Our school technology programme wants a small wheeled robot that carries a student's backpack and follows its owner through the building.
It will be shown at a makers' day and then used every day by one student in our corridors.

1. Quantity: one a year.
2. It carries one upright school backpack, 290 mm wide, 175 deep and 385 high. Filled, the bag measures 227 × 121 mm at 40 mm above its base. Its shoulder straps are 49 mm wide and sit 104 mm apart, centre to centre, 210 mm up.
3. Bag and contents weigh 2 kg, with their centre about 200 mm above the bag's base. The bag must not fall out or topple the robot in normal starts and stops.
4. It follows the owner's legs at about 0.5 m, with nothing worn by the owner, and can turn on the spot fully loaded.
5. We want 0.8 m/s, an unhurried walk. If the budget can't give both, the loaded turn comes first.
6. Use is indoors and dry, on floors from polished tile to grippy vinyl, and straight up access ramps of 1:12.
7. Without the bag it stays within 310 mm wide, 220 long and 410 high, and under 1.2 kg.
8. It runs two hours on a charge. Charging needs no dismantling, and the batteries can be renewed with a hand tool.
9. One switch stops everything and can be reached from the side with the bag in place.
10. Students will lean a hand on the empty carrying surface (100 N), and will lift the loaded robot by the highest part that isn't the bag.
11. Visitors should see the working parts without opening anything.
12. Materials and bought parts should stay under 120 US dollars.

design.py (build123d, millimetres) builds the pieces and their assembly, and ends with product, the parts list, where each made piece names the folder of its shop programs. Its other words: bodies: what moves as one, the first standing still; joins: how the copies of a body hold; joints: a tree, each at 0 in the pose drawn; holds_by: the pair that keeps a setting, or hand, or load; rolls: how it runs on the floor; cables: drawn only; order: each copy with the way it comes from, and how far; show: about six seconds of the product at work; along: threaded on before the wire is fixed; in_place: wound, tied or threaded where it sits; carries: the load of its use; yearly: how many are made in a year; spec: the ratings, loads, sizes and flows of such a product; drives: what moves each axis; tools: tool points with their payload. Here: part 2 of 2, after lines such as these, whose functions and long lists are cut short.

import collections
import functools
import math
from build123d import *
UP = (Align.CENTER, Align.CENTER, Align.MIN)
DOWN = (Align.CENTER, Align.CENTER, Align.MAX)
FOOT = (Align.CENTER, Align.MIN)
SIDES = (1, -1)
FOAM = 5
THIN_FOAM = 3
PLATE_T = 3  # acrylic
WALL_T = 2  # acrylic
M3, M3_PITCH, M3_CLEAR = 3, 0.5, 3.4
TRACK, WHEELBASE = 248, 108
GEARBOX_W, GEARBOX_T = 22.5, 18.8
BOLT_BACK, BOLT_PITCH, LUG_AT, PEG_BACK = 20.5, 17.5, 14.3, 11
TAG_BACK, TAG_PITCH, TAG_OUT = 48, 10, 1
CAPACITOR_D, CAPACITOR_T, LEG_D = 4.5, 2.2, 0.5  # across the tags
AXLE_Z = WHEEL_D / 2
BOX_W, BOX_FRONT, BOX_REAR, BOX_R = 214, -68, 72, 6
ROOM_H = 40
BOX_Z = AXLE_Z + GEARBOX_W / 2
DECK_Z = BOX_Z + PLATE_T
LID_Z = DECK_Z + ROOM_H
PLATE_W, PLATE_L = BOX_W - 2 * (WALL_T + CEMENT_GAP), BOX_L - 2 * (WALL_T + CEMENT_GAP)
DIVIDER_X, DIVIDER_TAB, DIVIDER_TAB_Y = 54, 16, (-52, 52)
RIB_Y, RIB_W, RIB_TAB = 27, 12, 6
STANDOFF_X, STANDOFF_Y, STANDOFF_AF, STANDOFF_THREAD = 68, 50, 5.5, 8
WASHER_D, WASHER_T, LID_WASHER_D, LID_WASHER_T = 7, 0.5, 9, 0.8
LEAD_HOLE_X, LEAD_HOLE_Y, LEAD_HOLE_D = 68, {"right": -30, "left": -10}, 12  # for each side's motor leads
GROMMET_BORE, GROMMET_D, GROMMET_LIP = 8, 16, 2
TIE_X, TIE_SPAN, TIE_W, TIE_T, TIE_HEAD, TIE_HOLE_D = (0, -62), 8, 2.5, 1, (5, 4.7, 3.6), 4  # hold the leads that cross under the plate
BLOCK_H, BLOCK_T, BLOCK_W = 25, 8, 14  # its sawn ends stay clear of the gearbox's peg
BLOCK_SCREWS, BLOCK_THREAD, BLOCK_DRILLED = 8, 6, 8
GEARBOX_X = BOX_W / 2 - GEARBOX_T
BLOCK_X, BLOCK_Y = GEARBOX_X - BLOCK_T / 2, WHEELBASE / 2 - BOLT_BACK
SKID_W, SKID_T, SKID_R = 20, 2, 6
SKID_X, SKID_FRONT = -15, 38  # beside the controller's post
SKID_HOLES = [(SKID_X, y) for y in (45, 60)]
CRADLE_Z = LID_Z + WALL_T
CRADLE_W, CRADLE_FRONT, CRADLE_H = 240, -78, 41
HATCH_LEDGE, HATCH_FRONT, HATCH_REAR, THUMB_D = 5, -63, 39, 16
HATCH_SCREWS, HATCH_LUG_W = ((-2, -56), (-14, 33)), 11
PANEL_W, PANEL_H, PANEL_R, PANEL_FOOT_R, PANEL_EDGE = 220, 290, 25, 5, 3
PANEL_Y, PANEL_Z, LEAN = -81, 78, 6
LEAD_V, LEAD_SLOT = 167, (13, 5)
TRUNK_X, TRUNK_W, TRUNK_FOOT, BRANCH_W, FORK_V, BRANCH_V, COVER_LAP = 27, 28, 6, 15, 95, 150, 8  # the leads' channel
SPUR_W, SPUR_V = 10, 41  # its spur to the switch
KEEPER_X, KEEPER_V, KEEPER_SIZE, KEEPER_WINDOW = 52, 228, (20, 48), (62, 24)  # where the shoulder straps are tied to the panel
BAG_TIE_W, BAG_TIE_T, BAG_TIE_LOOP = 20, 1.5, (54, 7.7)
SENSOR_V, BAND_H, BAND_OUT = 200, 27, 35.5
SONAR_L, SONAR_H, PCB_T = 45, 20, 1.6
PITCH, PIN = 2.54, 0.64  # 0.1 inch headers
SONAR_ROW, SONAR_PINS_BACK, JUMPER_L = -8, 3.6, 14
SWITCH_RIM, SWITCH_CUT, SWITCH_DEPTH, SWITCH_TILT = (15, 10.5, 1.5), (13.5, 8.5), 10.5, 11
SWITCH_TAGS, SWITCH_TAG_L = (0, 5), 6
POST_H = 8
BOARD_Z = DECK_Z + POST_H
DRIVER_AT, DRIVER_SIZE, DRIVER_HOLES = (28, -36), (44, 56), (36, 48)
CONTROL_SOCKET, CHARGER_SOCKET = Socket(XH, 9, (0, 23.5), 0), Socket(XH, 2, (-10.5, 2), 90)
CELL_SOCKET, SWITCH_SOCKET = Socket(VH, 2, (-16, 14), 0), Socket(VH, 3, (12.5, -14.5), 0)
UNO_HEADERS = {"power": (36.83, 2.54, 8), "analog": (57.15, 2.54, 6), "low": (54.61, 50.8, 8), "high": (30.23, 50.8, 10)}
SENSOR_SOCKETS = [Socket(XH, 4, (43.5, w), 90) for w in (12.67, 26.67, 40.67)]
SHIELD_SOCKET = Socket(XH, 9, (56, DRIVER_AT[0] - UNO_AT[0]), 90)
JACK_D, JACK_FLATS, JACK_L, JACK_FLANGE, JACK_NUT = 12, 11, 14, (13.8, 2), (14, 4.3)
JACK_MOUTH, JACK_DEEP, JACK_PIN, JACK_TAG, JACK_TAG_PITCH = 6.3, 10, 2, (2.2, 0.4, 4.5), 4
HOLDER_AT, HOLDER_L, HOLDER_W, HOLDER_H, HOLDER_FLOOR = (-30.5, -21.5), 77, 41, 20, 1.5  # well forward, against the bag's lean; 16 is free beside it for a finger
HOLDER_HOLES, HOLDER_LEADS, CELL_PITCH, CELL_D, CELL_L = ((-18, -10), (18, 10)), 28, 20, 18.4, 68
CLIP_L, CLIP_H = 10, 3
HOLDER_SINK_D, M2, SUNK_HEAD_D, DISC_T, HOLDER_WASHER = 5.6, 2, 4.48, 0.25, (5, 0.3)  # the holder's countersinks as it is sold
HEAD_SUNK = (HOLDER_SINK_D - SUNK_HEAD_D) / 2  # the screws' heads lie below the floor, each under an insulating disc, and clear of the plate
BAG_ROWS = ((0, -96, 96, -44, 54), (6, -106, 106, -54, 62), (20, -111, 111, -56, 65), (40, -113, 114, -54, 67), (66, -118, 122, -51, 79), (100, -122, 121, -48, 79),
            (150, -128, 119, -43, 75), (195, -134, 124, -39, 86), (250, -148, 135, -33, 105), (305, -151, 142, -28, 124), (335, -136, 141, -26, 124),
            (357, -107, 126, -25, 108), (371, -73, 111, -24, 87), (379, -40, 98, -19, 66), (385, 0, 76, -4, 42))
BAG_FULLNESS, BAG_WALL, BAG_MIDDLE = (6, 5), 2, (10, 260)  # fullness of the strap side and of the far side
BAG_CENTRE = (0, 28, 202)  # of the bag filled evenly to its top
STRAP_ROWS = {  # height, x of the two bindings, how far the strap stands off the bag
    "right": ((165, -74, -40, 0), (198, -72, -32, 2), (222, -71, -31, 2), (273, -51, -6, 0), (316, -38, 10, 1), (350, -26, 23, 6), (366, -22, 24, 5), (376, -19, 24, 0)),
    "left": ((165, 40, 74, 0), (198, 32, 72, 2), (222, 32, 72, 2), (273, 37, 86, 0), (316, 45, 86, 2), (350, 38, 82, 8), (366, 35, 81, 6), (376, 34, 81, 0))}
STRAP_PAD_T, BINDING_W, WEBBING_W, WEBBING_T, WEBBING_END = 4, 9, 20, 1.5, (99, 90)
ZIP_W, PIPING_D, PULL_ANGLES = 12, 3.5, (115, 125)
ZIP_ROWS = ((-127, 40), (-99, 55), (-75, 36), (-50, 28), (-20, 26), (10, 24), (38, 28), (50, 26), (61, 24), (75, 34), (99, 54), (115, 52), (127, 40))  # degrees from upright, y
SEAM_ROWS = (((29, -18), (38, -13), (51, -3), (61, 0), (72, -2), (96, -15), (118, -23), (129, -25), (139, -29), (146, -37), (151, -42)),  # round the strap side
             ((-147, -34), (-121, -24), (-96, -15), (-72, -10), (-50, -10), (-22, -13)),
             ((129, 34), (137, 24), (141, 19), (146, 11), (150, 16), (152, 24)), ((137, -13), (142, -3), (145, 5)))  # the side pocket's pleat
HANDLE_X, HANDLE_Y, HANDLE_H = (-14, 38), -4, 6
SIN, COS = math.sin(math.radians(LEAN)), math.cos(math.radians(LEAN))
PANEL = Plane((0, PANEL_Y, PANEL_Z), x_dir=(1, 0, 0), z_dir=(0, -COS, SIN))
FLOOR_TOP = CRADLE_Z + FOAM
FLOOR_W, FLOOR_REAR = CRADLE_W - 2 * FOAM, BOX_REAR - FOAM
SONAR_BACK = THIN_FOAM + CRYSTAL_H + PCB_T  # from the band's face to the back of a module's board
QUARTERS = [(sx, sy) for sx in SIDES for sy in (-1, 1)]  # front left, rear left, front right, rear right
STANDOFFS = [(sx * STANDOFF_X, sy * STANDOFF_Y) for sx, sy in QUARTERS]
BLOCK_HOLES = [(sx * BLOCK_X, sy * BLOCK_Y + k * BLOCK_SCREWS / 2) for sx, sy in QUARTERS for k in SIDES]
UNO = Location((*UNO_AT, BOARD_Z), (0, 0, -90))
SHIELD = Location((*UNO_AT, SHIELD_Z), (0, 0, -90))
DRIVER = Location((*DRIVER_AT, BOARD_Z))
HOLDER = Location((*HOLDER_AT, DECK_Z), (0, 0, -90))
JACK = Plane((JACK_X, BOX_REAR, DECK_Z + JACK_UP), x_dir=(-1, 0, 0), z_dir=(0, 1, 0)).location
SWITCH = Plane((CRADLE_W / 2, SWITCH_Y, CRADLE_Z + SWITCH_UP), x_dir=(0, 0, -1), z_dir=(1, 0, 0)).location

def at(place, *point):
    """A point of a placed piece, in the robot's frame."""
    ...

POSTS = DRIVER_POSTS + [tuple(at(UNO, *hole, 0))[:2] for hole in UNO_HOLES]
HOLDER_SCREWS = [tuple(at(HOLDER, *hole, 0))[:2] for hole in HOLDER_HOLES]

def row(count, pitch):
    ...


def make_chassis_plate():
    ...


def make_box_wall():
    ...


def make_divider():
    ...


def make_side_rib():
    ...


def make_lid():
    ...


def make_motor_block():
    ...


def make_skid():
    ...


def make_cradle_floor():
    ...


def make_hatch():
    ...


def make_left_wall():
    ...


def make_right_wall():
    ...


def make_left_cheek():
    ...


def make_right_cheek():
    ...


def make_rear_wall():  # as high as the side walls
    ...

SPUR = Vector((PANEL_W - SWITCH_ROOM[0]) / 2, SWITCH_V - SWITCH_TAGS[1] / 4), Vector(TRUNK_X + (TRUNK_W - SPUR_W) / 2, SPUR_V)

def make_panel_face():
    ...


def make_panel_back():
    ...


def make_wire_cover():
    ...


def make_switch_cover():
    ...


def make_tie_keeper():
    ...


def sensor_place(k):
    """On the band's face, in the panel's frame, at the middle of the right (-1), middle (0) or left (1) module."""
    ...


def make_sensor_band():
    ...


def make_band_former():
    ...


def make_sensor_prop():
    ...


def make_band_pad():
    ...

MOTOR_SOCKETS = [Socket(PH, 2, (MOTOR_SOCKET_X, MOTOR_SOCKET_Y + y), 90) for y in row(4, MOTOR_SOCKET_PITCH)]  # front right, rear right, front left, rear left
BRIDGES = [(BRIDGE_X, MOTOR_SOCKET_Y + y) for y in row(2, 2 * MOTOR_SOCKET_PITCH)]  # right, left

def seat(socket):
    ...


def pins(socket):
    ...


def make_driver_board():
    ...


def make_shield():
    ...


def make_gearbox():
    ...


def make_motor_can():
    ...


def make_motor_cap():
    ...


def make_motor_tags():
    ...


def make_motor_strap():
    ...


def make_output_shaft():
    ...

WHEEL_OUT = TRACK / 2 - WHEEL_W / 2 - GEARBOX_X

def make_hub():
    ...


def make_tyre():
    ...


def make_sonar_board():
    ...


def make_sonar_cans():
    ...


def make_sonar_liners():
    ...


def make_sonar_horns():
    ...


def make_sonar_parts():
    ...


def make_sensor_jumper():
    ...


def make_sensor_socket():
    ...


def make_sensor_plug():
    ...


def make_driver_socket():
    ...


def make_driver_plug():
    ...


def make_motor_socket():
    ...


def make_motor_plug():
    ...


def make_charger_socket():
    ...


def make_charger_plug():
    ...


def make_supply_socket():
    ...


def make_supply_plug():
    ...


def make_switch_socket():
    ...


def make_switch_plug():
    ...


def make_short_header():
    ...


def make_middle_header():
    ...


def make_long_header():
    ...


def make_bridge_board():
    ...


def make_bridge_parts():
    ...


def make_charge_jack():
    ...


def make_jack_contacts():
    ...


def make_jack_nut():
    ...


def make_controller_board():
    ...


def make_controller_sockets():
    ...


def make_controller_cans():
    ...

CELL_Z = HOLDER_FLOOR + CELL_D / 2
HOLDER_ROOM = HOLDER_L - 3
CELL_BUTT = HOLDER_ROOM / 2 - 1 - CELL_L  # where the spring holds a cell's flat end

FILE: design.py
def make_holder_tray():
    with BuildPart() as tray:
        Box(HOLDER_L, HOLDER_W, HOLDER_H, align=UP)
        fillet(tray.edges().filter_by(Axis.Z), 1)
        with Locations((0, 0, HOLDER_FLOOR)):
            Box(HOLDER_ROOM, HOLDER_W - 2.2, HOLDER_H, align=UP, mode=Mode.SUBTRACT)
            Box(HOLDER_ROOM, 1.2, 3, align=UP)
        with BuildSketch(Plane.YZ):  # clips that reach past the middle of each cell
            Rectangle(HOLDER_W - 2, CELL_Z + CLIP_H, align=FOOT)
            with Locations(*[(y, CELL_Z) for y in row(2, CELL_PITCH)]):
                Circle(CELL_D / 2 + 0.05, mode=Mode.SUBTRACT)
        extrude(amount=CLIP_L / 2, both=True)
        with Locations(*[(x, 0, HOLDER_H / 4) for x in row(2, HOLDER_L / 4 + CLIP_L)]):  # room for fingers
            Box(HOLDER_L / 4, HOLDER_W, HOLDER_H, align=UP, mode=Mode.SUBTRACT)
        with Locations(*[(x, y, HOLDER_FLOOR) for x, y in HOLDER_HOLES]):
            CounterSinkHole(3.2 / 2, HOLDER_SINK_D / 2, counter_sink_angle=90)
        with Locations(*[Location((-HOLDER_L / 2, y, CELL_Z), (0, 90, 0)) for y in row(2, HOLDER_LEADS)]):
            Cylinder(1.1, 4, mode=Mode.SUBTRACT)
    return tray.part


def make_holder_contacts():
    reach = HOLDER_ROOM / 2 + CELL_BUTT - 0.4
    coil = Helix(pitch=reach / 3, height=reach, radius=5.5, cone_angle=-20)
    with BuildPart() as spring:
        with BuildSketch(Plane(coil @ 0, z_dir=coil % 0)):
            Circle(0.35)
        sweep(path=coil, is_frenet=True)
    with BuildPart() as contacts:
        for way in SIDES:
            with Locations(*[(x, way * CELL_PITCH / 2, CELL_Z) for x in row(2, HOLDER_ROOM - 0.4)]):
                Box(0.4, 14, 13)
            with Locations(Location((way * HOLDER_ROOM / 2, way * CELL_PITCH / 2, CELL_Z), (0, -90 * way, 0))):
                Cylinder(3, 1, align=UP)
            with Locations(Location((-way * (HOLDER_ROOM / 2 - 0.4), way * CELL_PITCH / 2, CELL_Z), (0, 90 * way, 0))):
                add(spring.part)
    return contacts.part


def make_cell():
    with BuildPart() as cell:
        Cylinder(CELL_D / 2, CELL_L - 1.2, align=UP)
        chamfer(cell.edges().filter_by(GeomType.CIRCLE), 0.4)
        Cylinder(3.3, CELL_L, align=UP)
    return cell.part


# Bought: rocker switch. Its rim seats on z = 0, its rocker tips about y


def make_switch_housing():
    (length, width), rim = SWITCH_CUT, SWITCH_RIM[2]
    with BuildPart() as housing:
        Box(*SWITCH_RIM, align=UP)
        fillet(housing.edges().filter_by(Axis.Z), 1)
        chamfer(housing.faces().sort_by(Axis.Z)[-1].edges(), 0.5)
        Box(length - 0.3, width - 0.3, SWITCH_DEPTH, align=DOWN)
        with BuildSketch(Plane.XZ):  # snap wedges
            Polygon((length / 2 - 0.2, -0.8), (length / 2 - 0.2, -6.8), (length / 2 + 0.55, -2.4), align=None)
            mirror(about=Plane.YZ)
        extrude(amount=1.9, both=True)
        with Locations((0, 0, -4)):
            Box(length - 2.3, width - 1.7, SWITCH_DEPTH, align=UP, mode=Mode.SUBTRACT)
        with Locations(Location((0, 0, rim / 2), (90, 0, 0))):
            Cylinder(0.65, width - 0.8, mode=Mode.SUBTRACT)
        with Locations(*[(x, 0, -SWITCH_DEPTH) for x in SWITCH_TAGS]):
            Box(0.8, 2.8, SWITCH_TAG_L, align=DOWN)
    return housing.part


def make_switch_rocker():
    r, slope, rim = SWITCH_CUT[0] / 2 - 1.3, math.tan(math.radians(SWITCH_TILT)), SWITCH_RIM[2]
    top = rim / 2 + 0.3
    with BuildPart() as level:
        with BuildSketch(Plane.XZ):
            Circle(r)
            Polygon((0, top), (-r, top + r * slope), (-r, -2), (r, -2), (r, top + r * slope), align=None, mode=Mode.INTERSECT)
        extrude(amount=SWITCH_CUT[1] / 2 - 1, both=True)
        Cylinder(0.6, SWITCH_CUT[1] - 0.9, rotation=(90, 0, 0))
    with BuildPart() as rocker:
        with Locations(Location((0, 0, rim / 2), (0, -SWITCH_TILT, 0))):
            add(level.part)
    return rocker.part


# Bought: fasteners


def standoff(length):
    deep = min(STANDOFF_THREAD, length / 2)
    with BuildPart() as post:
        Cylinder(0.59 * STANDOFF_AF, length, align=UP)
        chamfer(post.edges().filter_by(GeomType.CIRCLE), 0.44)
        with BuildSketch():
            RegularPolygon(STANDOFF_AF / 2, 6, major_radius=False, rotation=30)
        extrude(amount=length, mode=Mode.INTERSECT)
        with Locations((0, 0, 0), (0, 0, length - deep)):
            Cylinder(M3 / 2, deep, align=UP, mode=Mode.SUBTRACT)
    return post.part


def pan_screw(length):
    with BuildPart() as screw:  # ISO 7045
        Cylinder(2.8, 2.4, align=UP)
        fillet(screw.edges().group_by(Axis.Z)[-1], 1.3)
        Cylinder(M3 / 2, length, align=DOWN)
        chamfer(screw.edges().group_by(Axis.Z)[0], 0.35)
        with Locations((0, 0, 2.4)):
            Box(2.8, 0.7, 1.3, align=DOWN, mode=Mode.SUBTRACT)
            Box(0.7, 2.8, 1.3, align=DOWN, mode=Mode.SUBTRACT)
    return screw.part


def make_lid_standoff():
    return standoff(ROOM_H)


def make_board_post():
    return standoff(POST_H)


def make_gearbox_bolt():
    return pan_screw(25)


def make_chassis_screw():
    return pan_screw(8)


def make_post_screw():
    return pan_screw(6)


def make_board_screw():
    return pan_screw(5)


def make_hatch_screw():
    with BuildPart() as screw:  # ISO 7380
        Cylinder(2.85, 1.65, align=UP)
        fillet(screw.edges().group_by(Axis.Z)[-1], 1.4)
        Cylinder(M3 / 2, 10, align=DOWN)
        chamfer(screw.edges().group_by(Axis.Z)[0], 0.35)
        with BuildSketch(Plane.XY.offset(1.65)):
            RegularPolygon(1, 6, major_radius=False)
        extrude(amount=-1.1, mode=Mode.SUBTRACT)
    return screw.part


def make_holder_screw():
    with BuildPart() as screw:  # ISO 10642
        Cone(M2 / 2, SUNK_HEAD_D / 2, (SUNK_HEAD_D - M2) / 2, align=DOWN)
        Cylinder(M2 / 2, 8, align=DOWN)
        with BuildSketch():
            RegularPolygon(0.65, 6, major_radius=False)
        extrude(amount=-0.8, mode=Mode.SUBTRACT)
    return screw.part


def make_holder_nut():
    with BuildPart() as nut:  # ISO 10511
        with BuildSketch():
            RegularPolygon(4 / 2, 6, major_radius=False)
        extrude(amount=1.6)
        Cylinder(1.9, 2.2, align=UP)
        fillet(nut.edges().group_by(Axis.Z)[-1], 0.3)
        Hole(M2 / 2)
    return nut.part


def washer(d, thickness, screw=M3):
    with BuildPart() as ring:
        Cylinder(d / 2, thickness, align=UP)
        Hole((screw + 0.2) / 2)
    return ring.part


def make_holder_washer():  # ISO 7089
    return washer(*HOLDER_WASHER, M2)


def make_plate_washer():  # ISO 7089
    return washer(WASHER_D, WASHER_T)


def make_lid_washer():  # ISO 7093
    return washer(LID_WASHER_D, LID_WASHER_T)


# Bought: what guards and holds the leads and the bag


def make_insulating_disc():
    with BuildPart() as disc:
        Cylinder(SUNK_HEAD_D / 2, DISC_T, align=UP)
    return disc.part


def make_grommet():
    with BuildPart() as grommet:
        with Locations((0, 0, GROMMET_LIP / 2), (0, 0, -PLATE_T - GROMMET_LIP / 2)):
            Cylinder(GROMMET_D / 2, GROMMET_LIP)
        fillet(grommet.edges().filter_by(GeomType.CIRCLE), 0.8)
        Cylinder(LEAD_HOLE_D / 2, PLATE_T, align=DOWN)
        Hole(GROMMET_BORE / 2)
    return grommet.part


def make_lead_tie():
    with BuildPart() as tie:
        with BuildSketch(Plane.XZ):  # through the plate's two holes and round the leads under it
            with Locations((0, -(PLATE_T + MOTOR_LEAD_D) / 2)):
                RectangleRounded(TIE_SPAN + TIE_T, PLATE_T + MOTOR_LEAD_D + 2 * TIE_T, TIE_T + 0.5)
                RectangleRounded(TIE_SPAN - TIE_T, PLATE_T + MOTOR_LEAD_D, 0.5, mode=Mode.SUBTRACT)
        extrude(amount=TIE_W / 2, both=True)
        with Locations((TIE_SPAN / 2, 0, 0)):
            Box(*TIE_HEAD, align=UP)
    return tie.part


def make_bag_tie():
    length, depth = BAG_TIE_LOOP
    with BuildPart() as tie:
        with BuildSketch(Plane.XZ):  # closed round a keeper and a shoulder strap; the lap of its ends is left off
            with Locations((0, -depth / 2)):
                RectangleRounded(length + 2 * BAG_TIE_T, depth + 2 * BAG_TIE_T, 2 + BAG_TIE_T)
                RectangleRounded(length, depth, 2, mode=Mode.SUBTRACT)
        extrude(amount=BAG_TIE_W / 2, both=True)
    return tie.part


def make_motor_capacitor():
    with BuildPart() as capacitor:
        with Locations((-TAG_BACK, 0, -TAG_OUT - LEG_D / 2)):
            Cylinder(CAPACITOR_D / 2, CAPACITOR_T)
            fillet(capacitor.edges().filter_by(GeomType.CIRCLE), 0.9)
            Box(LEG_D, TAG_PITCH + 1, LEG_D)
    return capacitor.part


# Bought: the backpack that is carried. It stands on z = 0


def between(rows, z):
    """The row at z, on curves that pass through the given rows and never overshoot them."""
    rates = [[(v - u) / (b[0] - a[0]) for u, v in zip(a, b)] for a, b in zip(rows, rows[1:])]
    slopes = [rates[0], *([2 * p * q / (p + q) if p * q > 0 else 0 for p, q in zip(a, b)] for a, b in zip(rates, rates[1:])), rates[-1]]
    k = min(max(sum(r[0] <= z for r in rows) - 1, 0), len(rows) - 2)
    h = rows[k + 1][0] - rows[k][0]
    t = (z - rows[k][0]) / h
    return [(1 + 2 * t) * (1 - t) ** 2 * a + t * (1 - t) ** 2 * h * p + t * t * (3 - 2 * t) * b + t * t * (t - 1) * h * q for a, b, p, q in zip(rows[k], rows[k + 1], slopes[k], slopes[k + 1])]


def bag_section(z, wall=0):
    _, x0, x1, y0, y1 = between(BAG_ROWS, z)
    lean = max(abs(a - b) for a, b in zip(between(BAG_ROWS, z + 1)[1:], between(BAG_ROWS, z - 1)[1:])) / 2
    a, b = ((hi - lo) / 2 - wall * math.hypot(1, lean) for lo, hi in ((x0, x1), (y0, y1)))
    points = []
    for k in range(32):
        c, s = math.cos(k * math.pi / 16), math.sin(k * math.pi / 16)
        n = BAG_FULLNESS[s > 0]
        r = (abs(c) ** n + abs(s) ** n) ** (-1 / n)
        points.append(Vector((x0 + x1) / 2 + a * r * c, (y0 + y1) / 2 + b * r * s, z))
    return Wire([Edge.make_spline(points, periodic=True, parameters=list(range(33)))])


@functools.cache
def bag_body(wall=0):
    low, high, count = BAG_ROWS[0][0] + wall, BAG_ROWS[-1][0] - wall, 24
    return Solid.make_loft([bag_section(low + (high - low) * (1 - math.cos(math.pi * (0.04 + 0.92 * k / count)) / math.cos(0.04 * math.pi)) / 2, wall) for k in range(count + 1)])


def on_bag(inside, way):
    """Where a ray from inside leaves the bag, and the cloth's normal there."""
    hits = bag_body().find_intersection_points(Axis(inside, way))
    return max(hits, key=lambda hit: (hit[0] - Vector(inside)).dot(Vector(way)))


def on_back(x, z):
    return on_bag((x, 10, z), (0, -1, 0))


def on_gusset(angle, y):
    return on_bag((BAG_MIDDLE[0], y, BAG_MIDDLE[1]), (math.sin(math.radians(angle)), 0, math.cos(math.radians(angle))))


def tape(stations, widths, thickness):
    """A band laid through stations (point, normal)."""
    sections = []
    for k, ((point, normal), width) in enumerate(zip(stations, widths)):
        along = (stations[min(k + 1, len(stations) - 1)][0] - stations[max(k - 1, 0)][0]).normalized()
        across = normal.cross(along).normalized()
        plane = Plane(point + along.cross(across) * (thickness / 2), x_dir=across, z_dir=along)
        sections.append(plane * RectangleRounded(width, thickness, 0.45 * min(width, thickness), mode=Mode.PRIVATE).wire())
    return Solid.make_loft(sections)


def steps(first, last, count):
    return [first + (last - first) * k / count for k in range(count + 1)]


def strap_edges(rows):
    for z in steps(rows[0][0], rows[-1][0], 16):
        _, x0, x1, off = between(rows, z)
        yield [on_back(x, z)[0] + Vector(0, -off - 0.3, 0) for x in (x0, x1)]


def make_bag():
    outer, inner = bag_body(), bag_body(BAG_WALL)
    with BuildPart() as bag:
        add(outer)
        add(inner, mode=Mode.SUBTRACT)
    return bag.part


def make_bag_straps():
    pads = []
    for rows in STRAP_ROWS.values():
        edges = list(strap_edges(rows))
        pads.append(tape([((a + b) / 2, (b - a).cross(Vector(0, 0, 1)).normalized()) for a, b in edges], [(b - a).length - BINDING_W - 0.6 for a, b in edges], STRAP_PAD_T))
    with BuildPart() as straps:
        add(pads)
    return straps.part


def make_bag_webbing():
    tapes = []
    for side, rows in zip((-1, 1), STRAP_ROWS.values()):
        edges = list(strap_edges(rows))
        for k in (0, 1):  # the binding of each edge
            tapes.append(tape([(pair[k], (pair[1] - pair[0]).cross(Vector(0, 0, 1)).normalized()) for pair in edges], [BINDING_W] * len(edges), STRAP_PAD_T + 1))
        top, x0, x1, _ = rows[0]
        path = zip(steps((x0 + x1) / 2, side * WEBBING_END[0], 8), steps(top + 4, WEBBING_END[1], 8))  # down to the bag's corner
        tapes.append(tape([on_back(x, z) for x, z in path], [WEBBING_W] * 9, WEBBING_T))
    with BuildPart() as webbing:
        add(tapes)
    return webbing.part


def make_bag_handle():
    start, end = (on_bag((x, HANDLE_Y, BAG_MIDDLE[1]), (0, 0, 1))[0] for x in HANDLE_X)
    points = [start + (end - start) * t + Vector(0, 0, HANDLE_H * (1 - math.cos(math.pi * t) ** 4)) for t in steps(0, 1, 16)]
    loop = tape([(p, (points[min(k + 1, 16)] - points[max(k - 1, 0)]).cross(Vector(0, 1, 0)).normalized()) for k, p in enumerate(points)], [WEBBING_W] * 17, WEBBING_T)
    with BuildPart() as handle:
        add(loop)
    return handle.part


def gusset_tape(rows, width, thickness):
    count = round((rows[-1][0] - rows[0][0]) / 5)
    return tape([on_gusset(*between(rows, angle)) for angle in steps(rows[0][0], rows[-1][0], count)], [width] * (count + 1), thickness)


def make_bag_zip():
    band = gusset_tape(ZIP_ROWS, ZIP_W, WEBBING_T)
    with BuildPart() as zipper:
        add(band)
    return zipper.part


def make_bag_piping():
    cords = [gusset_tape(rows, PIPING_D, PIPING_D / 2) for rows in SEAM_ROWS]
    with BuildPart() as piping:
        add(cords)
    return piping.part


def make_zip_pull():
    with BuildPart() as pull:
        Box(9, 12, 4, align=UP)
        fillet(pull.edges().filter_by(Axis.Z), 3)
        with BuildSketch(Plane.XY.offset(4)):
            with Locations((0, -19)):
                SlotOverall(44, 8, rotation=90)
            with Locations((0, -33)):
                SlotOverall(9, 3.5, rotation=90, mode=Mode.SUBTRACT)
        extrude(amount=1.5)
    return pull.part


def pull_place(angle):
    point, normal = on_gusset(*between(ZIP_ROWS, angle))
    return Plane(point + normal * WEBBING_T, x_dir=Vector(0, 0, 1).cross(normal), z_dir=normal).location


# Places

BAG = Location((0, 0, FLOOR_TOP))
BAND = PANEL.location * Location((0, SENSOR_V, 0))
SONARS = [BAND * sensor_place(k) * Location((0, 0, -SONAR_BACK)) for k in (-1, 0, 1)]
SONAR_JUMPERS = [place * Location((0, SONAR_ROW - PITCH / 2, -SONAR_PINS_BACK), (90, 0, 0)) for place in SONARS]
MOTORS = [Plane((sx * GEARBOX_X, sy * WHEELBASE / 2, AXLE_Z), x_dir=(0, sy, 0), z_dir=(sx, 0, 0)).location for sx, sy in QUARTERS]
WHEELS = [place * Location((0, 0, WHEEL_OUT)) for place in MOTORS]
BLOCKS = [Plane((sx * (GEARBOX_X - BLOCK_T), sy * BLOCK_Y, AXLE_Z), x_dir=(0, sx, 0), z_dir=(sx, 0, 0)).location for sx, sy in QUARTERS]
BOLTS = [place * Location((-BOLT_BACK, y, GEARBOX_T)) for place in MOTORS for y in row(2, BOLT_PITCH)]
SENSOR_PLUGS = [SHIELD * seat(socket) for socket in SENSOR_SOCKETS]
CONTROL_PLUGS = [DRIVER * seat(CONTROL_SOCKET), SHIELD * seat(SHIELD_SOCKET)]
BRIDGE_PLACES = [DRIVER * Location((x, y, PCB_T)) for x, y in BRIDGES]
MOTOR_PLUGS = [DRIVER * seat(socket) for socket in MOTOR_SOCKETS]
KEEPERS = [PANEL.location * Location((sx * KEEPER_X, KEEPER_V, -2 * FOAM)) for sx in SIDES]
PROPS = [BAND * Location((0, 0, 0), (0, 0, turn)) * Location((0, FOAM / 2, 0), (90, 0, 0)) for turn in (0, 180)]
HEADERS = {name: SHIELD * Location((u, w, 0)) for name, (u, w, _) in UNO_HEADERS.items()}
CELLS = [HOLDER * Location((way * CELL_BUTT, way * CELL_PITCH / 2, CELL_Z), (0, 90 * way, 0)) for way in SIDES]


def upright(x, z):
    """For a sheet that stands along y, with its underside at x."""
    return Plane((x, 0, z), x_dir=(0, 1, 0), z_dir=(1, 0, 0)).location


def below(x, y, z):
    return Location((x, y, z), (180, 0, 0))


# Leads, all but the loops under the sensors

SIGNAL_D, MOTOR_LEAD_D, POWER_D = 1.2, 1.4, 1.6  # 0.14, 0.22 and 0.5 mm2
LANE, POWER_LANE, BEND, CHANNEL = 1.6, 2, 3.3, -1.5 * FOAM
SENSOR_LANES_X, SWITCH_LANES_X, SUPPLY_LANE_X = TRUNK_X - 3.4, TRUNK_X + 10.5, -5.5
SIGNAL_Z, CONTROL_Z, SUPPLY_Z, CHARGER_Z, MOTOR_LEAD_Z, LEAD_DIP = LID_Z - 2, LID_Z - 4.5, LID_Z - 7, LID_Z - 11.5, LID_Z - 16, 10
SENSOR_COLOURS = (("purple", "blue", "white", "grey"), ("red", "orange", "white", "brown"), ("red", "yellow", "orange", "green"))
CONTROL_COLOURS = ("red", "black", "brown", "orange", "yellow", "green", "blue", "purple", "grey")


def lead(d, colour, *corners):
    """A lead that runs straight from corner to corner, and is bent round each."""
    points = [Vector(corner) for corner in corners]
    ways = [(b - a).normalized() for a, b in zip(points, points[1:])]
    through = [(points[0], ways[0])]
    for point, a, b in zip(points[1:], ways, ways[1:]):
        back = max(BEND * d * math.tan(math.radians(a.get_angle(b)) / 2), 2)
        through += [(point - a * back, a), (point + b * back, b)]
    through.append((points[-1], ways[-1]))
    return {"d": d, "finish": f"{colour} plastic", "through": [["frame", [round(c, 2) for c in point], [round(c, 3) for c in way]] for point, way in through]}


def crimp(board, socket, pole):
    """Where a lead ends in its plug."""
    return at(board, *pins(socket)[pole], PCB_T + socket.series.plug_h - 3)


def over(point, z):
    return Vector(point.X, point.Y, z)


def down_the_panel(lane, *corners):
    """Through the corners on the panel's back, and down the trunk to the level of the box's notch."""
    foot = (SIGNAL_Z - PANEL_Z - CHANNEL * SIN) / COS
    return [at(PANEL.location, x, v, CHANNEL) for x, v in (*corners, (lane, foot))]


def sensor_leads():
    for k, (jumper, socket) in enumerate(zip(SONAR_JUMPERS, SENSOR_SOCKETS)):
        for j, colour in enumerate(SENSOR_COLOURS[k]):
            start, end = at(jumper, row(4, PITCH)[j], 0, JUMPER_L - 3), crimp(SHIELD, socket, j)
            x, _, n = PANEL.to_local_coords(start)
            lane = SENSOR_LANES_X + row(12, LANE)[4 * k + j]
            fork = FORK_V + (1.5 - j) * math.copysign(0.7, x - lane)
            yield lead(SIGNAL_D, colour, start, at(PANEL.location, x, LEAD_V, n), *down_the_panel(lane, (x, LEAD_V), (x, BRANCH_V), (lane, fork)),
                       (lane, -12, SIGNAL_Z), (end.X, end.Y - 10, SIGNAL_Z), over(end, SIGNAL_Z), end)


def switch_leads():
    for tag, aside, pole in zip(SWITCH_TAGS, row(2, POWER_LANE), (0, 2)):
        start, end, lane = at(SWITCH, tag, 0, 0.5 - SWITCH_DEPTH - SWITCH_TAG_L), crimp(DRIVER, SWITCH_SOCKET, pole), SWITCH_LANES_X + aside
        way = down_the_panel(lane, (SPUR[0].X, PANEL.to_local_coords(start).Y), (lane, SPUR_V - aside))
        yield lead(POWER_D, "red", start, *way, (lane, BOX_FRONT + 2 * WALL_T, SIGNAL_Z), over(end, SIGNAL_Z), end)


def control_leads():
    for j, colour in enumerate(CONTROL_COLOURS):
        start, end = crimp(DRIVER, CONTROL_SOCKET, j), crimp(SHIELD, SHIELD_SOCKET, j)
        yield lead(SIGNAL_D, colour, start, over(start, CONTROL_Z), over(end, CONTROL_Z), end)


def supply_leads():
    for pole, (way, colour) in enumerate(zip(SIDES, ("red", "black"))):
        start, end = at(HOLDER, -HOLDER_ROOM / 2, -way * HOLDER_LEADS / 2, CELL_Z), crimp(DRIVER, CELL_SOCKET, pole)
        y, z = start.Y + 11 + way * POWER_LANE / 2, SUPPLY_Z - way * POWER_LANE / 2
        yield lead(POWER_D, colour, start, (start.X, y, start.Z), (start.X, y, z), (SUPPLY_LANE_X, y, z), (SUPPLY_LANE_X, end.Y, z), over(end, z), end)
        start, end = at(JACK, 0, -pole * JACK_TAG_PITCH, 1 - JACK_L - JACK_TAG[2]), crimp(DRIVER, CHARGER_SOCKET, pole)
        y, z, across = start.Y - 11 + way * POWER_LANE, CHARGER_Z + way * POWER_LANE / 2, DRIVER_AT[1] + 20
        yield lead(MOTOR_LEAD_D, colour, start, (start.X, y, start.Z), (start.X, y, z), (SUPPLY_LANE_X, y, z), (SUPPLY_LANE_X, across, z), (end.X, across, z), over(end, z), end)


def motor_leads():
    for k, (socket, motor) in enumerate(zip(MOTOR_SOCKETS, MOTORS[2:] + MOTORS[:2])):
        side = "right" if k < 2 else "left"
        for pole, (way, colour) in enumerate(zip(SIDES, ("red", "black"))):
            start, lane = crimp(DRIVER, socket, pole), row(4, LANE)[2 * (k % 2) + pole]
            tag, before = (at(motor, -TAG_BACK, way * TAG_PITCH / 2, z) for z in (-TAG_OUT / 2, -9 - 3 * (k == 1)))
            hole, tied = Vector(LEAD_HOLE_X, LEAD_HOLE_Y[side] + lane, MOTOR_LEAD_Z), BOX_Z - MOTOR_LEAD_D / 2
            if side == "left":
                under = [over(hole, tag.Z - 2) + Vector(LANE * (tag.Z > AXLE_Z), 0, 0)]
            else:
                under = [over(hole, BOX_Z - LEAD_DIP), (LEAD_HOLE_X - 2 * LEAD_DIP, hole.Y, tied), (TIE_X[1] - 9 + lane, hole.Y, tied)]
            yield lead(MOTOR_LEAD_D, colour, start, over(start, MOTOR_LEAD_Z), hole, *under, before, tag)


if __name__ == "__main__":
    divider, rib, block, former = make_divider(), make_side_rib(), make_motor_block(), make_band_former()
    gearbox, can, cap, tags, strap = make_gearbox(), make_motor_can(), make_motor_cap(), make_motor_tags(), make_motor_strap()
    shaft, hub, tyre = make_output_shaft(), make_hub(), make_tyre()
    sonar_board, sonar_cans, sonar_liners, sonar_horns, sonar_parts = make_sonar_board(), make_sonar_cans(), make_sonar_liners(), make_sonar_horns(), make_sonar_parts()
    jumper, socket, plug, header, cell, pull = make_sensor_jumper(), make_sensor_socket(), make_sensor_plug(), make_middle_header(), make_cell(), make_zip_pull()
    driver_socket, driver_plug, motor_socket, motor_plug = make_driver_socket(), make_driver_plug(), make_motor_socket(), make_motor_plug()
    prop, keeper, bag_tie, hatch_screw, holder_washer = make_sensor_prop(), make_tie_keeper(), make_bag_tie(), make_hatch_screw(), make_holder_washer()
    bolt, chassis_screw, post_screw, board_screw, holder_screw = make_gearbox_bolt(), make_chassis_screw(), make_post_screw(), make_board_screw(), make_holder_screw()
    lid_standoff, post, lid_washer, plate_washer, nut = make_lid_standoff(), make_board_post(), make_lid_washer(), make_plate_washer(), make_holder_nut()
    bridge_board, bridge_parts = make_bridge_board(), make_bridge_parts()
    grommet, tie, disc, capacitor = make_grommet(), make_lead_tie(), make_insulating_disc(), make_motor_capacitor()
    assembly = Compound(children=[
        Location((0, 0, BOX_Z)) * make_chassis_plate(),  # Chassis plate-1
        Location((0, 0, BOX_Z)) * make_box_wall(),  # Box wall-1
        *[upright(sx * DIVIDER_X - PLATE_T / 2, DECK_Z) * divider for sx in SIDES],  # Divider
        *[Plane((sx * PLATE_W / 2, sy * RIB_Y - sx * PLATE_T / 2, DECK_Z), x_dir=(-sx, 0, 0), z_dir=(0, sx, 0)).location * rib for sx, sy in QUARTERS],  # Side rib
        Location((0, 0, LID_Z)) * make_lid(),  # Lid-1
        *[place * block for place in BLOCKS],  # Motor block
        upright(SKID_X - SKID_W / 2, BOX_Z) * make_skid(),  # Skid-1
        Location((0, 0, CRADLE_Z)) * make_cradle_floor(),  # Cradle floor-1
        Location((0, 0, CRADLE_Z)) * make_hatch(),  # Hatch-1
        upright(FLOOR_W / 2, CRADLE_Z) * make_left_wall(),  # Left wall-1
        upright(-CRADLE_W / 2, CRADLE_Z) * make_right_wall(),  # Right wall-1
        upright(PANEL_W / 2, CRADLE_Z) * make_left_cheek(),  # Left cheek-1
        upright(-FLOOR_W / 2, CRADLE_Z) * make_right_cheek(),  # Right cheek-1
        Location((0, BOX_REAR, CRADLE_Z), (90, 0, 0)) * make_rear_wall(),  # Rear wall-1
        PANEL.location * make_panel_face(),  # Panel face-1
        PANEL.offset(-2 * FOAM).location * make_panel_back(),  # Panel back-1
        PANEL.offset(-2 * FOAM - THIN_FOAM).location * make_wire_cover(),  # Wire cover-1
        PANEL.offset(-2 * FOAM - 2 * THIN_FOAM).location * make_switch_cover(),  # Switch cover-1
        *[place * Location((0, 0, -WALL_T)) * keeper for place in KEEPERS],  # Tie keeper
        BAND * make_band_pad(),  # Band pad-1
        BAND * make_sensor_band(),  # Sensor band-1
        *[BAND * Location((0, v + THIN_FOAM / 2, 0), (90, 0, 0)) * former for v in row(2, BAND_H - THIN_FOAM)],  # Band former
        *[place * prop for place in PROPS],  # Sensor prop
        SHIELD * make_shield(),  # Shield-1
        DRIVER * make_driver_board(),  # Driver board-1
        *[place * bridge_board for place in BRIDGE_PLACES],  # Bridge board
        *[place * bridge_parts for place in BRIDGE_PLACES],  # Bridge parts
        *[place * gearbox for place in MOTORS],  # Gearbox
        *[place * can for place in MOTORS],  # Motor can
        *[place * cap for place in MOTORS],  # Motor cap
        *[place * tags for place in MOTORS],  # Motor tags
        *[place * strap for place in MOTORS],  # Motor strap
        *[place * shaft for place in MOTORS],  # Output shaft
        *[place * capacitor for place in MOTORS],  # Motor capacitor
        *[place * hub for place in WHEELS],  # Hub
        *[place * tyre for place in WHEELS],  # Tyre
        *[place * sonar_board for place in SONARS],  # Sonar board
        *[place * sonar_cans for place in SONARS],  # Sonar cans
        *[place * sonar_liners for place in SONARS],  # Sonar liners
        *[place * sonar_horns for place in SONARS],  # Sonar horns
        *[place * sonar_parts for place in SONARS],  # Sonar parts
        *[place * jumper for place in SONAR_JUMPERS],  # Sensor jumper
        UNO * make_controller_board(),  # Controller board-1
        UNO * make_controller_sockets(),  # Controller sockets-1
        UNO * make_controller_cans(),  # Controller cans-1
        HEADERS["analog"] * make_short_header(),  # Short header-1
        *[HEADERS[name] * header for name in ("power", "low")],  # Middle header
        HEADERS["high"] * make_long_header(),  # Long header-1
        *[place * socket for place in SENSOR_PLUGS],  # Sensor socket
        *[place * plug for place in SENSOR_PLUGS],  # Sensor plug
        *[place * driver_socket for place in CONTROL_PLUGS],  # Driver socket
        *[place * driver_plug for place in CONTROL_PLUGS],  # Driver plug
        *[place * motor_socket for place in MOTOR_PLUGS],  # Motor socket
        *[place * motor_plug for place in MOTOR_PLUGS],  # Motor plug
        DRIVER * seat(CELL_SOCKET) * make_supply_socket(),  # Supply socket-1
        DRIVER * seat(CELL_SOCKET) * make_supply_plug(),  # Supply plug-1
        DRIVER * seat(SWITCH_SOCKET) * make_switch_socket(),  # Switch socket-1
        DRIVER * seat(SWITCH_SOCKET) * make_switch_plug(),  # Switch plug-1
        DRIVER * seat(CHARGER_SOCKET) * make_charger_socket(),  # Charger socket-1
        DRIVER * seat(CHARGER_SOCKET) * make_charger_plug(),  # Charger plug-1
        JACK * make_charge_jack(),  # Charge jack-1
        JACK * make_jack_contacts(),  # Jack contacts-1
        JACK * make_jack_nut(),  # Jack nut-1
        HOLDER * make_holder_tray(),  # Holder tray-1
        HOLDER * make_holder_contacts(),  # Holder contacts-1
        *[place * cell for place in CELLS],  # Cell
        SWITCH * make_switch_housing(),  # Switch housing-1
        SWITCH * make_switch_rocker(),  # Switch rocker-1
        *[place * bolt for place in BOLTS],  # Gearbox bolt
        *[Location((x, y, DECK_Z)) * plate_washer for x, y in BLOCK_HOLES],  # Plate washer
        *[Location((x, y, DECK_Z + WASHER_T)) * chassis_screw for x, y in BLOCK_HOLES],  # Chassis screw
        *[Location((x, y, DECK_Z)) * lid_standoff for x, y in (*STANDOFFS, *HATCH_SCREWS)],  # Lid standoff
        *[below(x, y, BOX_Z) * plate_washer for x, y in (*STANDOFFS, *HATCH_SCREWS)],  # Plate washer
        *[below(x, y, BOX_Z - WASHER_T) * chassis_screw for x, y in (*STANDOFFS, *HATCH_SCREWS)],  # Chassis screw
        *[Location((x, y, CRADLE_Z + PLATE_T)) * hatch_screw for x, y in HATCH_SCREWS],  # Hatch screw
        *[Location((x, y, CRADLE_Z)) * lid_washer for x, y in STANDOFFS],  # Lid washer
        *[Location((x, y, CRADLE_Z + LID_WASHER_T)) * chassis_screw for x, y in STANDOFFS],  # Chassis screw

        *[below(x, y, BOX_Z - SKID_T) * chassis_screw for x, y in SKID_HOLES],  # Chassis screw
        *[Location((x, y, DECK_Z)) * post for x, y in (*POSTS, *SKID_HOLES)],  # Board post
        *[below(x, y, BOX_Z) * post_screw for x, y in POSTS],  # Post screw
        *[Location((x, y, BOARD_Z + PCB_T)) * board_screw for x, y in POSTS],  # Board screw
        *[Location((x, y, DECK_Z + HOLDER_FLOOR - HEAD_SUNK)) * holder_screw for x, y in HOLDER_SCREWS],  # Holder screw
        *[Location((x, y, DECK_Z + HOLDER_FLOOR - HEAD_SUNK)) * disc for x, y in HOLDER_SCREWS],  # Insulating disc
        *[below(x, y, BOX_Z) * holder_washer for x, y in HOLDER_SCREWS],  # Holder washer
        *[below(x, y, BOX_Z - HOLDER_WASHER[1]) * nut for x, y in HOLDER_SCREWS],  # Holder nut
        *[Location((LEAD_HOLE_X, y, DECK_Z)) * grommet for y in LEAD_HOLE_Y.values()],  # Grommet
        *[Location((x, LEAD_HOLE_Y["right"], DECK_Z), (0, 0, 90)) * tie for x in TIE_X],  # Lead tie
        *[place * bag_tie for place in KEEPERS],  # Bag tie
        BAG * make_bag(),  # Backpack-1
        BAG * make_bag_straps(),  # Backpack straps-1
        BAG * make_bag_webbing(),  # Backpack webbing-1
        BAG * make_bag_handle(),  # Backpack handle-1
        BAG * make_bag_piping(),  # Backpack piping-1
        BAG * make_bag_zip(),  # Backpack zip-1
        *[BAG * pull_place(angle) * pull for angle in PULL_ANGLES],  # Zip pull
    ])


def copies(name, first, last=None):
    return [f"{name}-{k}" for k in (range(1, first + 1) if last is None else range(first, last + 1))]


def made(name, material, finish):
    return {name: {"folder": name.lower().replace(" ", "_"), "material": material, "finish": finish}}


def unit(bought, parts, **more):
    return {name: {"bought": bought, "material": material, "finish": finish, "grams": grams, **more} for name, (material, finish, grams) in parts.items()}


def standoff_entry(length, material, grams):
    deep = min(STANDOFF_THREAD, length / 2)
    return {"bought": f"hexagon standoff M3 x {length}, female-female, 5.5 across flats, {material}", "material": material, "finish": material, "grams": grams,
            "threads": [{"male": False, "d": M3, "pitch": M3_PITCH, "from": [0, 0, a], "to": [0, 0, b]} for a, b in ((0, deep), (length, length - deep))]}


def put(names, way, travel):
    return {"put": names, "from": [round(c, 4) for c in way], "travel": travel}


def outward(place):
    return at(place, 0, 0, 1) - place.position


GEAR_MOTOR = {"Gearbox": ("ABS", "yellow plastic", 11), "Motor can": ("zinc steel", "zinc steel", 15), "Motor cap": ("PA6", "black plastic", 1.9),
              "Motor tags": ("brass", "brass", 0.05), "Motor strap": ("PC", "clear", 0.4), "Output shaft": ("nylon", "white plastic", 1)}
WHEEL = {"Hub": ("ABS", "#e6cf22 plastic", 11), "Tyre": ("rubber", "black rubber", 21)}
SONAR = {"Sonar board": ("FR4", "#1c58a8 plastic", 3), "Sonar cans": ("aluminium", "white paint", 3.5), "Sonar liners": ("stainless steel", "dark grey paint", 0.6),
         "Sonar horns": ("aluminium", "aluminium", 0.4), "Sonar parts": ("epoxy", "black plastic", 1)}
BRIDGE = {"Bridge board": ("FR4", "#c81e28 plastic", 0.8), "Bridge parts": ("epoxy", "black plastic", 0.9)}
CHARGE_JACK = {"Charge jack": ("pa6, glass-filled", "black plastic", 2), "Jack contacts": ("brass, nickel-plated", "nickel", 0.4), "Jack nut": ("brass, nickel-plated", "nickel", 2.1)}
CONTROLLER = {"Controller board": ("FR4", "#15609c plastic", 12), "Controller sockets": ("PBT", "black plastic", 8), "Controller cans": ("steel", "nickel", 5)}
BACKPACK = {"Backpack": ("fabric", "#2b3247 fabric", 396), "Backpack straps": ("fabric", "#323a52 fabric", 45), "Backpack webbing": ("fabric", "#96323e fabric", 30),
            "Backpack piping": ("fabric", "#2b3247 fabric", 4), "Backpack handle": ("fabric", "#96323e fabric", 4), "Backpack zip": ("fabric", "#96323e fabric", 15), "Zip pull": ("zinc", "nickel", 3)}
FOAM_PIECES = ("Cradle floor", "Left wall", "Right wall", "Left cheek", "Right cheek", "Rear wall", "Panel face", "Panel back", "Wire cover", "Switch cover", "Band pad", "Sensor band", "Band former", "Sensor prop")
WHEEL_NAMES = ("front left wheel", "rear left wheel", "front right wheel", "rear right wheel")
SHIELD_HEADERS = ["Short header-1", *copies("Middle header", 2), "Long header-1"]
ON_SHIELD = [*copies("Sensor socket", 3), "Driver socket-2"]
ON_DRIVER = ["Driver socket-1", *copies("Motor socket", 4), "Supply socket-1", "Switch socket-1", "Charger socket-1"]
ABOVE, BELOW, LEFT, RIGHT, AHEAD, BEHIND = (0, 0, 1), (0, 0, -1), (1, 0, 0), (-1, 0, 0), (0, -1, 0), (0, 1, 0)
PAYLOAD_KG = 2  # the bag and what is in it

pieces = {}
for name in ("Chassis plate", "Box wall", "Divider", "Side rib", "Lid", "Hatch", "Tie keeper"):
    pieces |= made(name, "acrylic", "clear")
for name in FOAM_PIECES:
    pieces |= made(name, "foam", "white plastic")
pieces |= made("Motor block", "aluminium 6061-T6", "aluminium") | made("Skid", "aluminium 5052-H32", "aluminium") | made("Shield", "FR4", "green plastic") | made("Driver board", "FR4", "#c81e28 plastic")
pieces |= unit("TT gear motor with gearbox 1:90 and double shaft, 3-6 V, 110 rpm, 0.13 N m and 1 A stalled", GEAR_MOTOR)
pieces |= unit("TT robot wheel 65 x 26, five spokes, rubber tyre", WHEEL)
pieces |= unit("ultrasonic distance sensor module HC-SR04, 5 V, 15 mA", SONAR)
pieces |= unit("dual MOSFET motor driver module DRV8833 with current-sense pins, 2.7-10.8 V, 1.2 A a bridge", BRIDGE)
pieces |= unit("DC barrel socket, panel 5.5 x 2.1, M12, 24 V 1 A", CHARGE_JACK)
pieces |= unit("Arduino Uno R3 controller module, 7-12 V, 50 mA", CONTROLLER)
pieces |= unit("battery holder for 2 x 18650 in series, 77 x 41 x 20, 7.4 V", {"Holder tray": ("PP", "black plastic", 13.2), "Holder contacts": ("spring steel, nickel plated", "nickel", 1.3)})
pieces |= unit("protected lithium cell 18650, 3.7 V 2600 mAh, with protection circuit and thermistor", {"Cell": ("steel", "#c8404e plastic", 46)})
pieces |= unit("rocker switch KCD11, 15 x 10.5, 1-pole, 3 A", {"Switch housing": ("pa66", "black plastic", 1.4), "Switch rocker": ("pa66", "#d8402c plastic", 0.5)})
pieces |= unit("jumper plug 1x4, 2.54 mm pitch", {"Sensor jumper": ("PBT", "black plastic", 0.6)})
for name, socket_type, plug_type, amps, grams in (("Sensor", "B4B-XH-A", "XHP-4", 3, 0.4), ("Driver", "B9B-XH-A", "XHP-9", 3, 0.9), ("Charger", "B2B-XH-A", "XHP-2", 3, 0.25),
                                                  ("Motor", "B2B-PH-K", "PHR-2", 2, 0.15), ("Supply", "B2P-VH", "VHR-2N", 10, 0.7), ("Switch", "B3P-VH", "VHR-3N", 10, 1)):
    pieces |= unit(f"JST socket {socket_type}, {amps} A", {f"{name} socket": ("pa66", "white plastic", grams)})
    pieces |= unit(f"JST plug {plug_type}, {amps} A", {f"{name} plug": ("pa66", "white plastic", grams)})
for name, count in (("Short header", 6), ("Middle header", 8), ("Long header", 10)):
    pieces |= unit(f"male pin header 1x{count}, 2.54 mm pitch", {name: ("pa66", "black plastic", round(0.06 * count, 2))})
pieces |= unit("school backpack, 290 x 385 x 175", BACKPACK, prop=True)
pieces |= unit("rubber grommet for a 12 mm hole, 12 x 8, 3 mm panel", {"Grommet": ("rubber", "black rubber", 1.03)}, flexible=True)
pieces |= unit("cable tie 2.5 x 100, nylon, 80 N", {"Lead tie": ("pa66", "white plastic", 0.3)}, flexible=True)
pieces |= unit("hook-and-loop tie 20 x 200, back to back", {"Bag tie": ("fabric", "black fabric", 1.8)}, flexible=True)
pieces |= unit("self-adhesive insulating disc 4.5 x 0.25, polyester", {"Insulating disc": ("PET", "white plastic", 0.01)})
pieces |= unit("ceramic disc capacitor 100 nF 50 V", {"Motor capacitor": ("ceramic", "#c8823c plastic", 0.15)})
for name, length in (("Gearbox bolt", 25), ("Chassis screw", 8), ("Post screw", 6), ("Board screw", 5)):  # liquid threadlocker would craze the acrylic
    pieces[name] = {"bought": f"ISO7045 M3x{length} with nylon locking patch"}
pieces |= {"Holder screw": {"bought": "ISO10642 M2x8"}, "Holder nut": {"bought": "ISO10511 M2"}, "Holder washer": {"bought": "ISO7089 M2"},
           "Hatch screw": {"bought": "ISO7380 M3x10"}, "Plate washer": {"bought": "ISO7089 M3"},
           "Lid standoff": standoff_entry(ROOM_H, "aluminium", 2.6), "Board post": standoff_entry(POST_H, "brass", 1.4),
           "Lid washer": {"bought": "large or penny washer ISO7093 M3, 9 x 0.8, zinc steel", "material": "mild steel", "finish": "zinc steel", "grams": 0.35}}
pieces["Motor strap"]["flexible"] = pieces["Holder contacts"]["flexible"] = True
pieces["Motor block"]["threads"] = [*[{"male": False, "d": M3, "pitch": M3_PITCH, "from": [0, y, BLOCK_T], "to": [0, y, 0]} for y in row(2, BOLT_PITCH)],
                                    *[{"male": False, "d": M3, "pitch": M3_PITCH, "from": [x, GEARBOX_W / 2, BLOCK_T / 2], "to": [x, GEARBOX_W / 2 - BLOCK_THREAD, BLOCK_T / 2]} for x in row(2, BLOCK_SCREWS)]]
pieces["Charge jack"]["threads"] = [{"male": True, "d": JACK_D, "pitch": 1, "from": [0, 0, -JACK_L], "to": [0, 0, 0]}]
pieces["Jack nut"]["threads"] = [{"male": False, "d": JACK_D, "pitch": 1, "from": [0, 0, -WALL_T - JACK_NUT[1]], "to": [0, 0, -WALL_T]}]

product = {
    "name": "Self-following school bag carrier",
    "yearly": 1,
    "pieces": pieces,
    "bodies": {"frame": ["Chassis plate-1"], **{name: [f"Output shaft-{k}", f"Hub-{k}", f"Tyre-{k}"] for k, name in enumerate(WHEEL_NAMES, 1)}, "rocker": ["Switch rocker-1"]},
    "joins": [
        # Acrylic is solvent-cemented; foam board, the keepers, the sensors and the switch are hot-glued, and alcohol frees them again.
        *[[name, "Chassis plate-1", "glue"] for name in ("Box wall-1", *copies("Divider", 2), *copies("Side rib", 4))],
        *[[name, "Box wall-1", "glue"] for name in copies("Divider", 2) + copies("Side rib", 4)],
        *[["Lid-1", name, "rests"] for name in ("Box wall-1", *copies("Divider", 2))],  # and is screwed to its standoffs
        ["Cradle floor-1", "Lid-1", "glue"], ["Rear wall-1", "Lid-1", "glue"],
        *[[name, "Cradle floor-1", "glue"] for name in ("Left wall-1", "Right wall-1", "Rear wall-1", "Left cheek-1", "Right cheek-1")],
        *[[f"{side} {part}-1", other, "glue"] for side in ("Left", "Right") for part, other in (("cheek", f"{side} wall-1"), ("cheek", "Panel back-1"), ("cheek", "Panel face-1"), ("wall", "Rear wall-1"))],
        ["Panel face-1", "Panel back-1", "glue"], ["Wire cover-1", "Panel back-1", "glue"], ["Band pad-1", "Panel face-1", "glue"],
        ["Switch cover-1", "Wire cover-1", "glue"], *[[name, "Panel back-1", "glue"] for name in copies("Tie keeper", 2)],
        *[[former, other, "glue"] for former in copies("Band former", 2) for other in ("Band pad-1", "Sensor band-1")],
        *[[cans, "Sensor band-1", "glue"] for cans in copies("Sonar cans", 3)],
        *[[prop, other, "glue"] for prop, outer in (("Sensor prop-1", "Sonar board-3"), ("Sensor prop-2", "Sonar board-1")) for other in ("Band pad-1", "Sonar board-2", outer)],
        *[[f"Sensor jumper-{k}", f"Sonar parts-{k}", "press"] for k in (1, 2, 3)],
        *[[name.replace("socket", "plug"), name, "press"] for name in ON_SHIELD + ON_DRIVER],
        *[[name, "Controller sockets-1", "press"] for name in SHIELD_HEADERS],
        *[[name, "Shield-1", "solder"] for name in SHIELD_HEADERS + ON_SHIELD],
        *[[name, "Driver board-1", "solder"] for name in ON_DRIVER + copies("Bridge parts", 2)],
        *[[f"Motor capacitor-{k}", f"Motor tags-{k}", "solder"] for k in (1, 2, 3, 4)],
        *[[name, "Chassis plate-1", "snap"] for name in copies("Grommet", 2)],
        *[[name, "Chassis plate-1", "tie"] for name in copies("Lead tie", 2)],
        *[[f"Insulating disc-{k}", f"Holder screw-{k}", "glue"] for k in (1, 2)],
        *[[name, "Holder tray-1", "snap"] for name in copies("Cell", 2)],
        *[[f"Hub-{k}", f"Output shaft-{k}", "press"] for k in (1, 2, 3, 4)],
        ["Switch housing-1", "Left wall-1", "glue"],
        ["Backpack-1", "Cradle floor-1", "rests"],
        *[[f"Bag tie-{k}", f"Tie keeper-{k}", "tie"] for k in (1, 2)],  # each also closes round a shoulder strap, and is pulled open to free the bag
    ],
    "joints": [
        *[{"name": name, "type": "hinge", "on": "frame", "moves": name, "at": [sx * TRACK / 2, sy * WHEELBASE / 2, AXLE_Z], "axis": [1, 0, 0]} for name, (sx, sy) in zip(WHEEL_NAMES, QUARTERS)],
        {"name": "switch", "type": "hinge", "on": "frame", "moves": "rocker", "at": list(at(SWITCH, 0, 0, SWITCH_RIM[2] / 2)), "axis": [0, 1, 0], "range": [0, 2 * SWITCH_TILT],
         "holds_by": ["Switch rocker-1", "Switch housing-1"]},
    ],
    "drives": [{"joint": name, "by": [f"Gearbox-{k}", f"Output shaft-{k}"], "rated": 0.032, "peak": 0.115, "speed": 660, "brake": False} for k, name in enumerate(WHEEL_NAMES, 1)],
    "rolls": {"along": [0, -1, 0], "wheels": [[name, f"Tyre-{k}"] for k, name in enumerate(WHEEL_NAMES, 1)]},
    # With the load at the bag's centre the carrier tips backward at 9.7 degrees or 1.7 m/s2. So the controller ramps every change of speed, one second
    # from rest to full speed (0.37 m/s2) and two for a reversal; switched off, it coasts to rest against its gears at about 1 m/s2.
    "tools": [{"on": "Cradle floor-1", "at": list(at(BAG, *BAG_CENTRE)), "payload_kg": PAYLOAD_KG}],
    "carries": [{"on": ["Cradle floor-1"], "newtons": 10 * PAYLOAD_KG}],
    # Rail 7.4 V, 0.8 A under way, 2.2 A in a loaded turn, 3 A with all motors stalled: two cells -> driver board J1 -> 3.15 A slow fuse -> J2 -> rocker switch -> J2 ->
    #   both bridge modules and the control lead; 0.5 mm2 leads. A diode behind the fuse shorts cells that are put in backward, so that their protection or the fuse opens.
    #   The switch is the stop: it cuts drives and logic together, and closes while the bridges sleep. There are no brakes, encoders or fans.
    #   A diode across the switch leads what the motors generate back into the cells when the carrier is pulled along switched off.
    # Charging, 8.4 V 1 A from a plug-in lithium charger: jack in the rear wall -> J3 -> diode -> fuse -> cells, switched off; each cell's own circuit guards against overcharge.
    # Motors, 6 V by pulse width, 0.91 A at most: two DRV8833 modules, one MOSFET bridge and one 0.22 ohm shunt a motor -> J4 to J7 -> grommets -> front right, rear right,
    #   front left and rear left motor; 0.22 mm2 leads. A chip loses 0.3 W in a turn and 0.6 W stalled, and shuts off by itself on a short or when hot.
    # Control: driver board J8 -> nine leads (7.4 V, ground, two inputs and a current signal a side, sleep) -> shield J4 -> controller, whose VIN is fed through a diode.
    #   The controller reads the shunts and the cells' voltage; it puts the bridges to sleep after one second at the current limit, or under 6.6 V. The shield does so during reset.
    # Rail 5 V, 45 mA: the controller's regulator -> shield J1, J2, J3 -> right, middle and left sensor; four leads each (5 V, trigger, echo, ground) down the panel's channel.
    "cables": [*sensor_leads(), *switch_leads(), *control_leads(), *supply_leads(), *motor_leads()],
    "order": [
        {"put": ["Chassis plate-1"]},
        put(["Box wall-1"], ABOVE, 10),
        put(copies("Divider", 2) + copies("Side rib", 4), ABOVE, 50),
        put(["Charge jack-1", "Jack contacts-1"], BEHIND, 25),
        put(["Jack nut-1"], AHEAD, 20),
        put(copies("Motor block", 4), BELOW, 10),
        put(copies("Plate washer", 8), ABOVE, 45),
        put(copies("Chassis screw", 8), ABOVE, 55),
        put(copies("Grommet", 2), ABOVE, 50),
        put(copies("Lid standoff", 6) + copies("Board post", len(POSTS + SKID_HOLES)), ABOVE, 45),
        put(copies("Plate washer", 9, 14) + ["Skid-1"], BELOW, 30),
        put(copies("Chassis screw", 9, 14) + copies("Chassis screw", 19, 20) + copies("Post screw", len(POSTS)), BELOW, 35),
        put(["Holder tray-1", "Holder contacts-1"], ABOVE, 45),
        put(copies("Holder screw", 2), ABOVE, 55),
        put(copies("Holder washer", 2), BELOW, 30),
        put(copies("Holder nut", 2), BELOW, 30),
        put(copies("Insulating disc", 2), ABOVE, 45),
        *[step for k, place in enumerate(MOTORS, 1) for step in (
            {"group": f"motor {k}", "steps": [{"put": [f"{name}-{k}" for name in GEAR_MOTOR]}, put([f"Motor capacitor-{k}"], -outward(place), 10)]},
            put([f"@motor {k}"], outward(place), 30),
            put(copies("Gearbox bolt", 2 * k - 1, 2 * k), outward(place), 35))],
        *[put([f"{name}-{k}" for name in WHEEL], outward(place), 15) for k, place in enumerate(MOTORS, 1)],
        {"group": "driver", "steps": [{"put": ["Driver board-1"]}, put(ON_DRIVER, ABOVE, 10), *[put([f"{name}-{k}" for name in BRIDGE], ABOVE, 10) for k in (1, 2)]]},
        put(["@driver"], ABOVE, 40),
        put([f"{name}-1" for name in CONTROLLER], ABOVE, 40),
        put(copies("Board screw", len(POSTS)), ABOVE, 40),
        {"group": "shield", "steps": [{"put": ["Shield-1"]}, put(SHIELD_HEADERS, BELOW, 10), put(ON_SHIELD, ABOVE, 10)]},
        put(["@shield"], ABOVE, 35),
        put([*copies("Motor plug", 4), *copies("Driver plug", 2), "Charger plug-1", "Supply plug-1"], ABOVE, 35),  # motors, jack and holder come with their leads on
        {"put": copies("Lead tie", 2), "in_place": "tied"},
        {"group": "band", "steps": [{"put": ["Sensor band-1"]},
                                    *[put([f"{name}-{k}" for name in SONAR], -outward(SONARS[k - 1]), 12) for k in (2, 1, 3)],
                                    put(["Band former-1"], -PANEL.y_dir, 10), put(["Band former-2"], PANEL.y_dir, 10),
                                    put(copies("Sensor prop", 2), -PANEL.z_dir, 10), put(["Band pad-1"], -PANEL.z_dir, 10)]},
        # The leads of sensors and switch are laid into the panel's open channel before its covers go on.
        {"group": "panel", "steps": [{"put": ["Panel back-1"]}, put(["Panel face-1"], PANEL.z_dir, 10), put(["@band"], PANEL.z_dir, 10),
                                     put(["Left cheek-1"], LEFT, 10), put(["Right cheek-1"], RIGHT, 10), put(["Left wall-1"], LEFT, 10), put(["Right wall-1"], RIGHT, 10),
                                     put(["Switch housing-1", "Switch rocker-1"], LEFT, 25), put(copies("Sensor jumper", 3), -PANEL.y_dir, 20),
                                     put(["Wire cover-1", *copies("Tie keeper", 2)], -PANEL.z_dir, 10), put(["Switch cover-1"], -PANEL.z_dir, 10)]},
        {"group": "cradle", "steps": [{"put": ["Lid-1"]}, put(["Cradle floor-1"], ABOVE, 10), put(["@panel"], AHEAD, 160), put(["Rear wall-1"], BEHIND, 20)]},
        # As the cradle is set down, its leads drop into the wall's open notch; they are plugged in through the lid's opening.
        put(["@cradle"], ABOVE, 30),
        put(copies("Lid washer", 4), ABOVE, 10),
        put(copies("Chassis screw", 15, 18), ABOVE, 15),
        put([*copies("Sensor plug", 3), "Switch plug-1"], ABOVE, 35),
        put(copies("Cell", 2), ABOVE, 60),
        put(["Hatch-1"], PANEL.y_dir, 50),
        put(copies("Hatch screw", 2), ABOVE, 15),
        put([f"{name}-1" for name in BACKPACK] + ["Zip pull-2"], PANEL.y_dir, 300),
        {"put": copies("Bag tie", 2), "in_place": "tied"},
    ],
    "show": [
        {"move": {"switch": 2 * SWITCH_TILT}, "seconds": 0.3},
        {"move": {"roll": 300}, "seconds": 2.2},
        {"move": {name: sx * 200 for name, (sx, _) in zip(WHEEL_NAMES, QUARTERS)}, "seconds": 1.3},
        {"move": {"roll": 450}, "seconds": 1.6},
        {"move": {"roll": 380}, "seconds": 1.1},
        {"move": {"switch": 0}, "seconds": 0.3},
    ],
    "spec": {"grams": 860, "volts": 7.4, "watts": 8, "run_hours": 2,
             "loads": [{"on": "Hatch-1", "newtons": 100, "way": list(BELOW), "at": [0, (HATCH_FRONT + HATCH_REAR) / 2, CRADLE_Z + PLATE_T]},
                       {"on": "Panel back-1", "newtons": 30, "way": list(ABOVE), "at": list(at(PANEL.location, 0, PANEL_H, -1.5 * FOAM))}]},
}
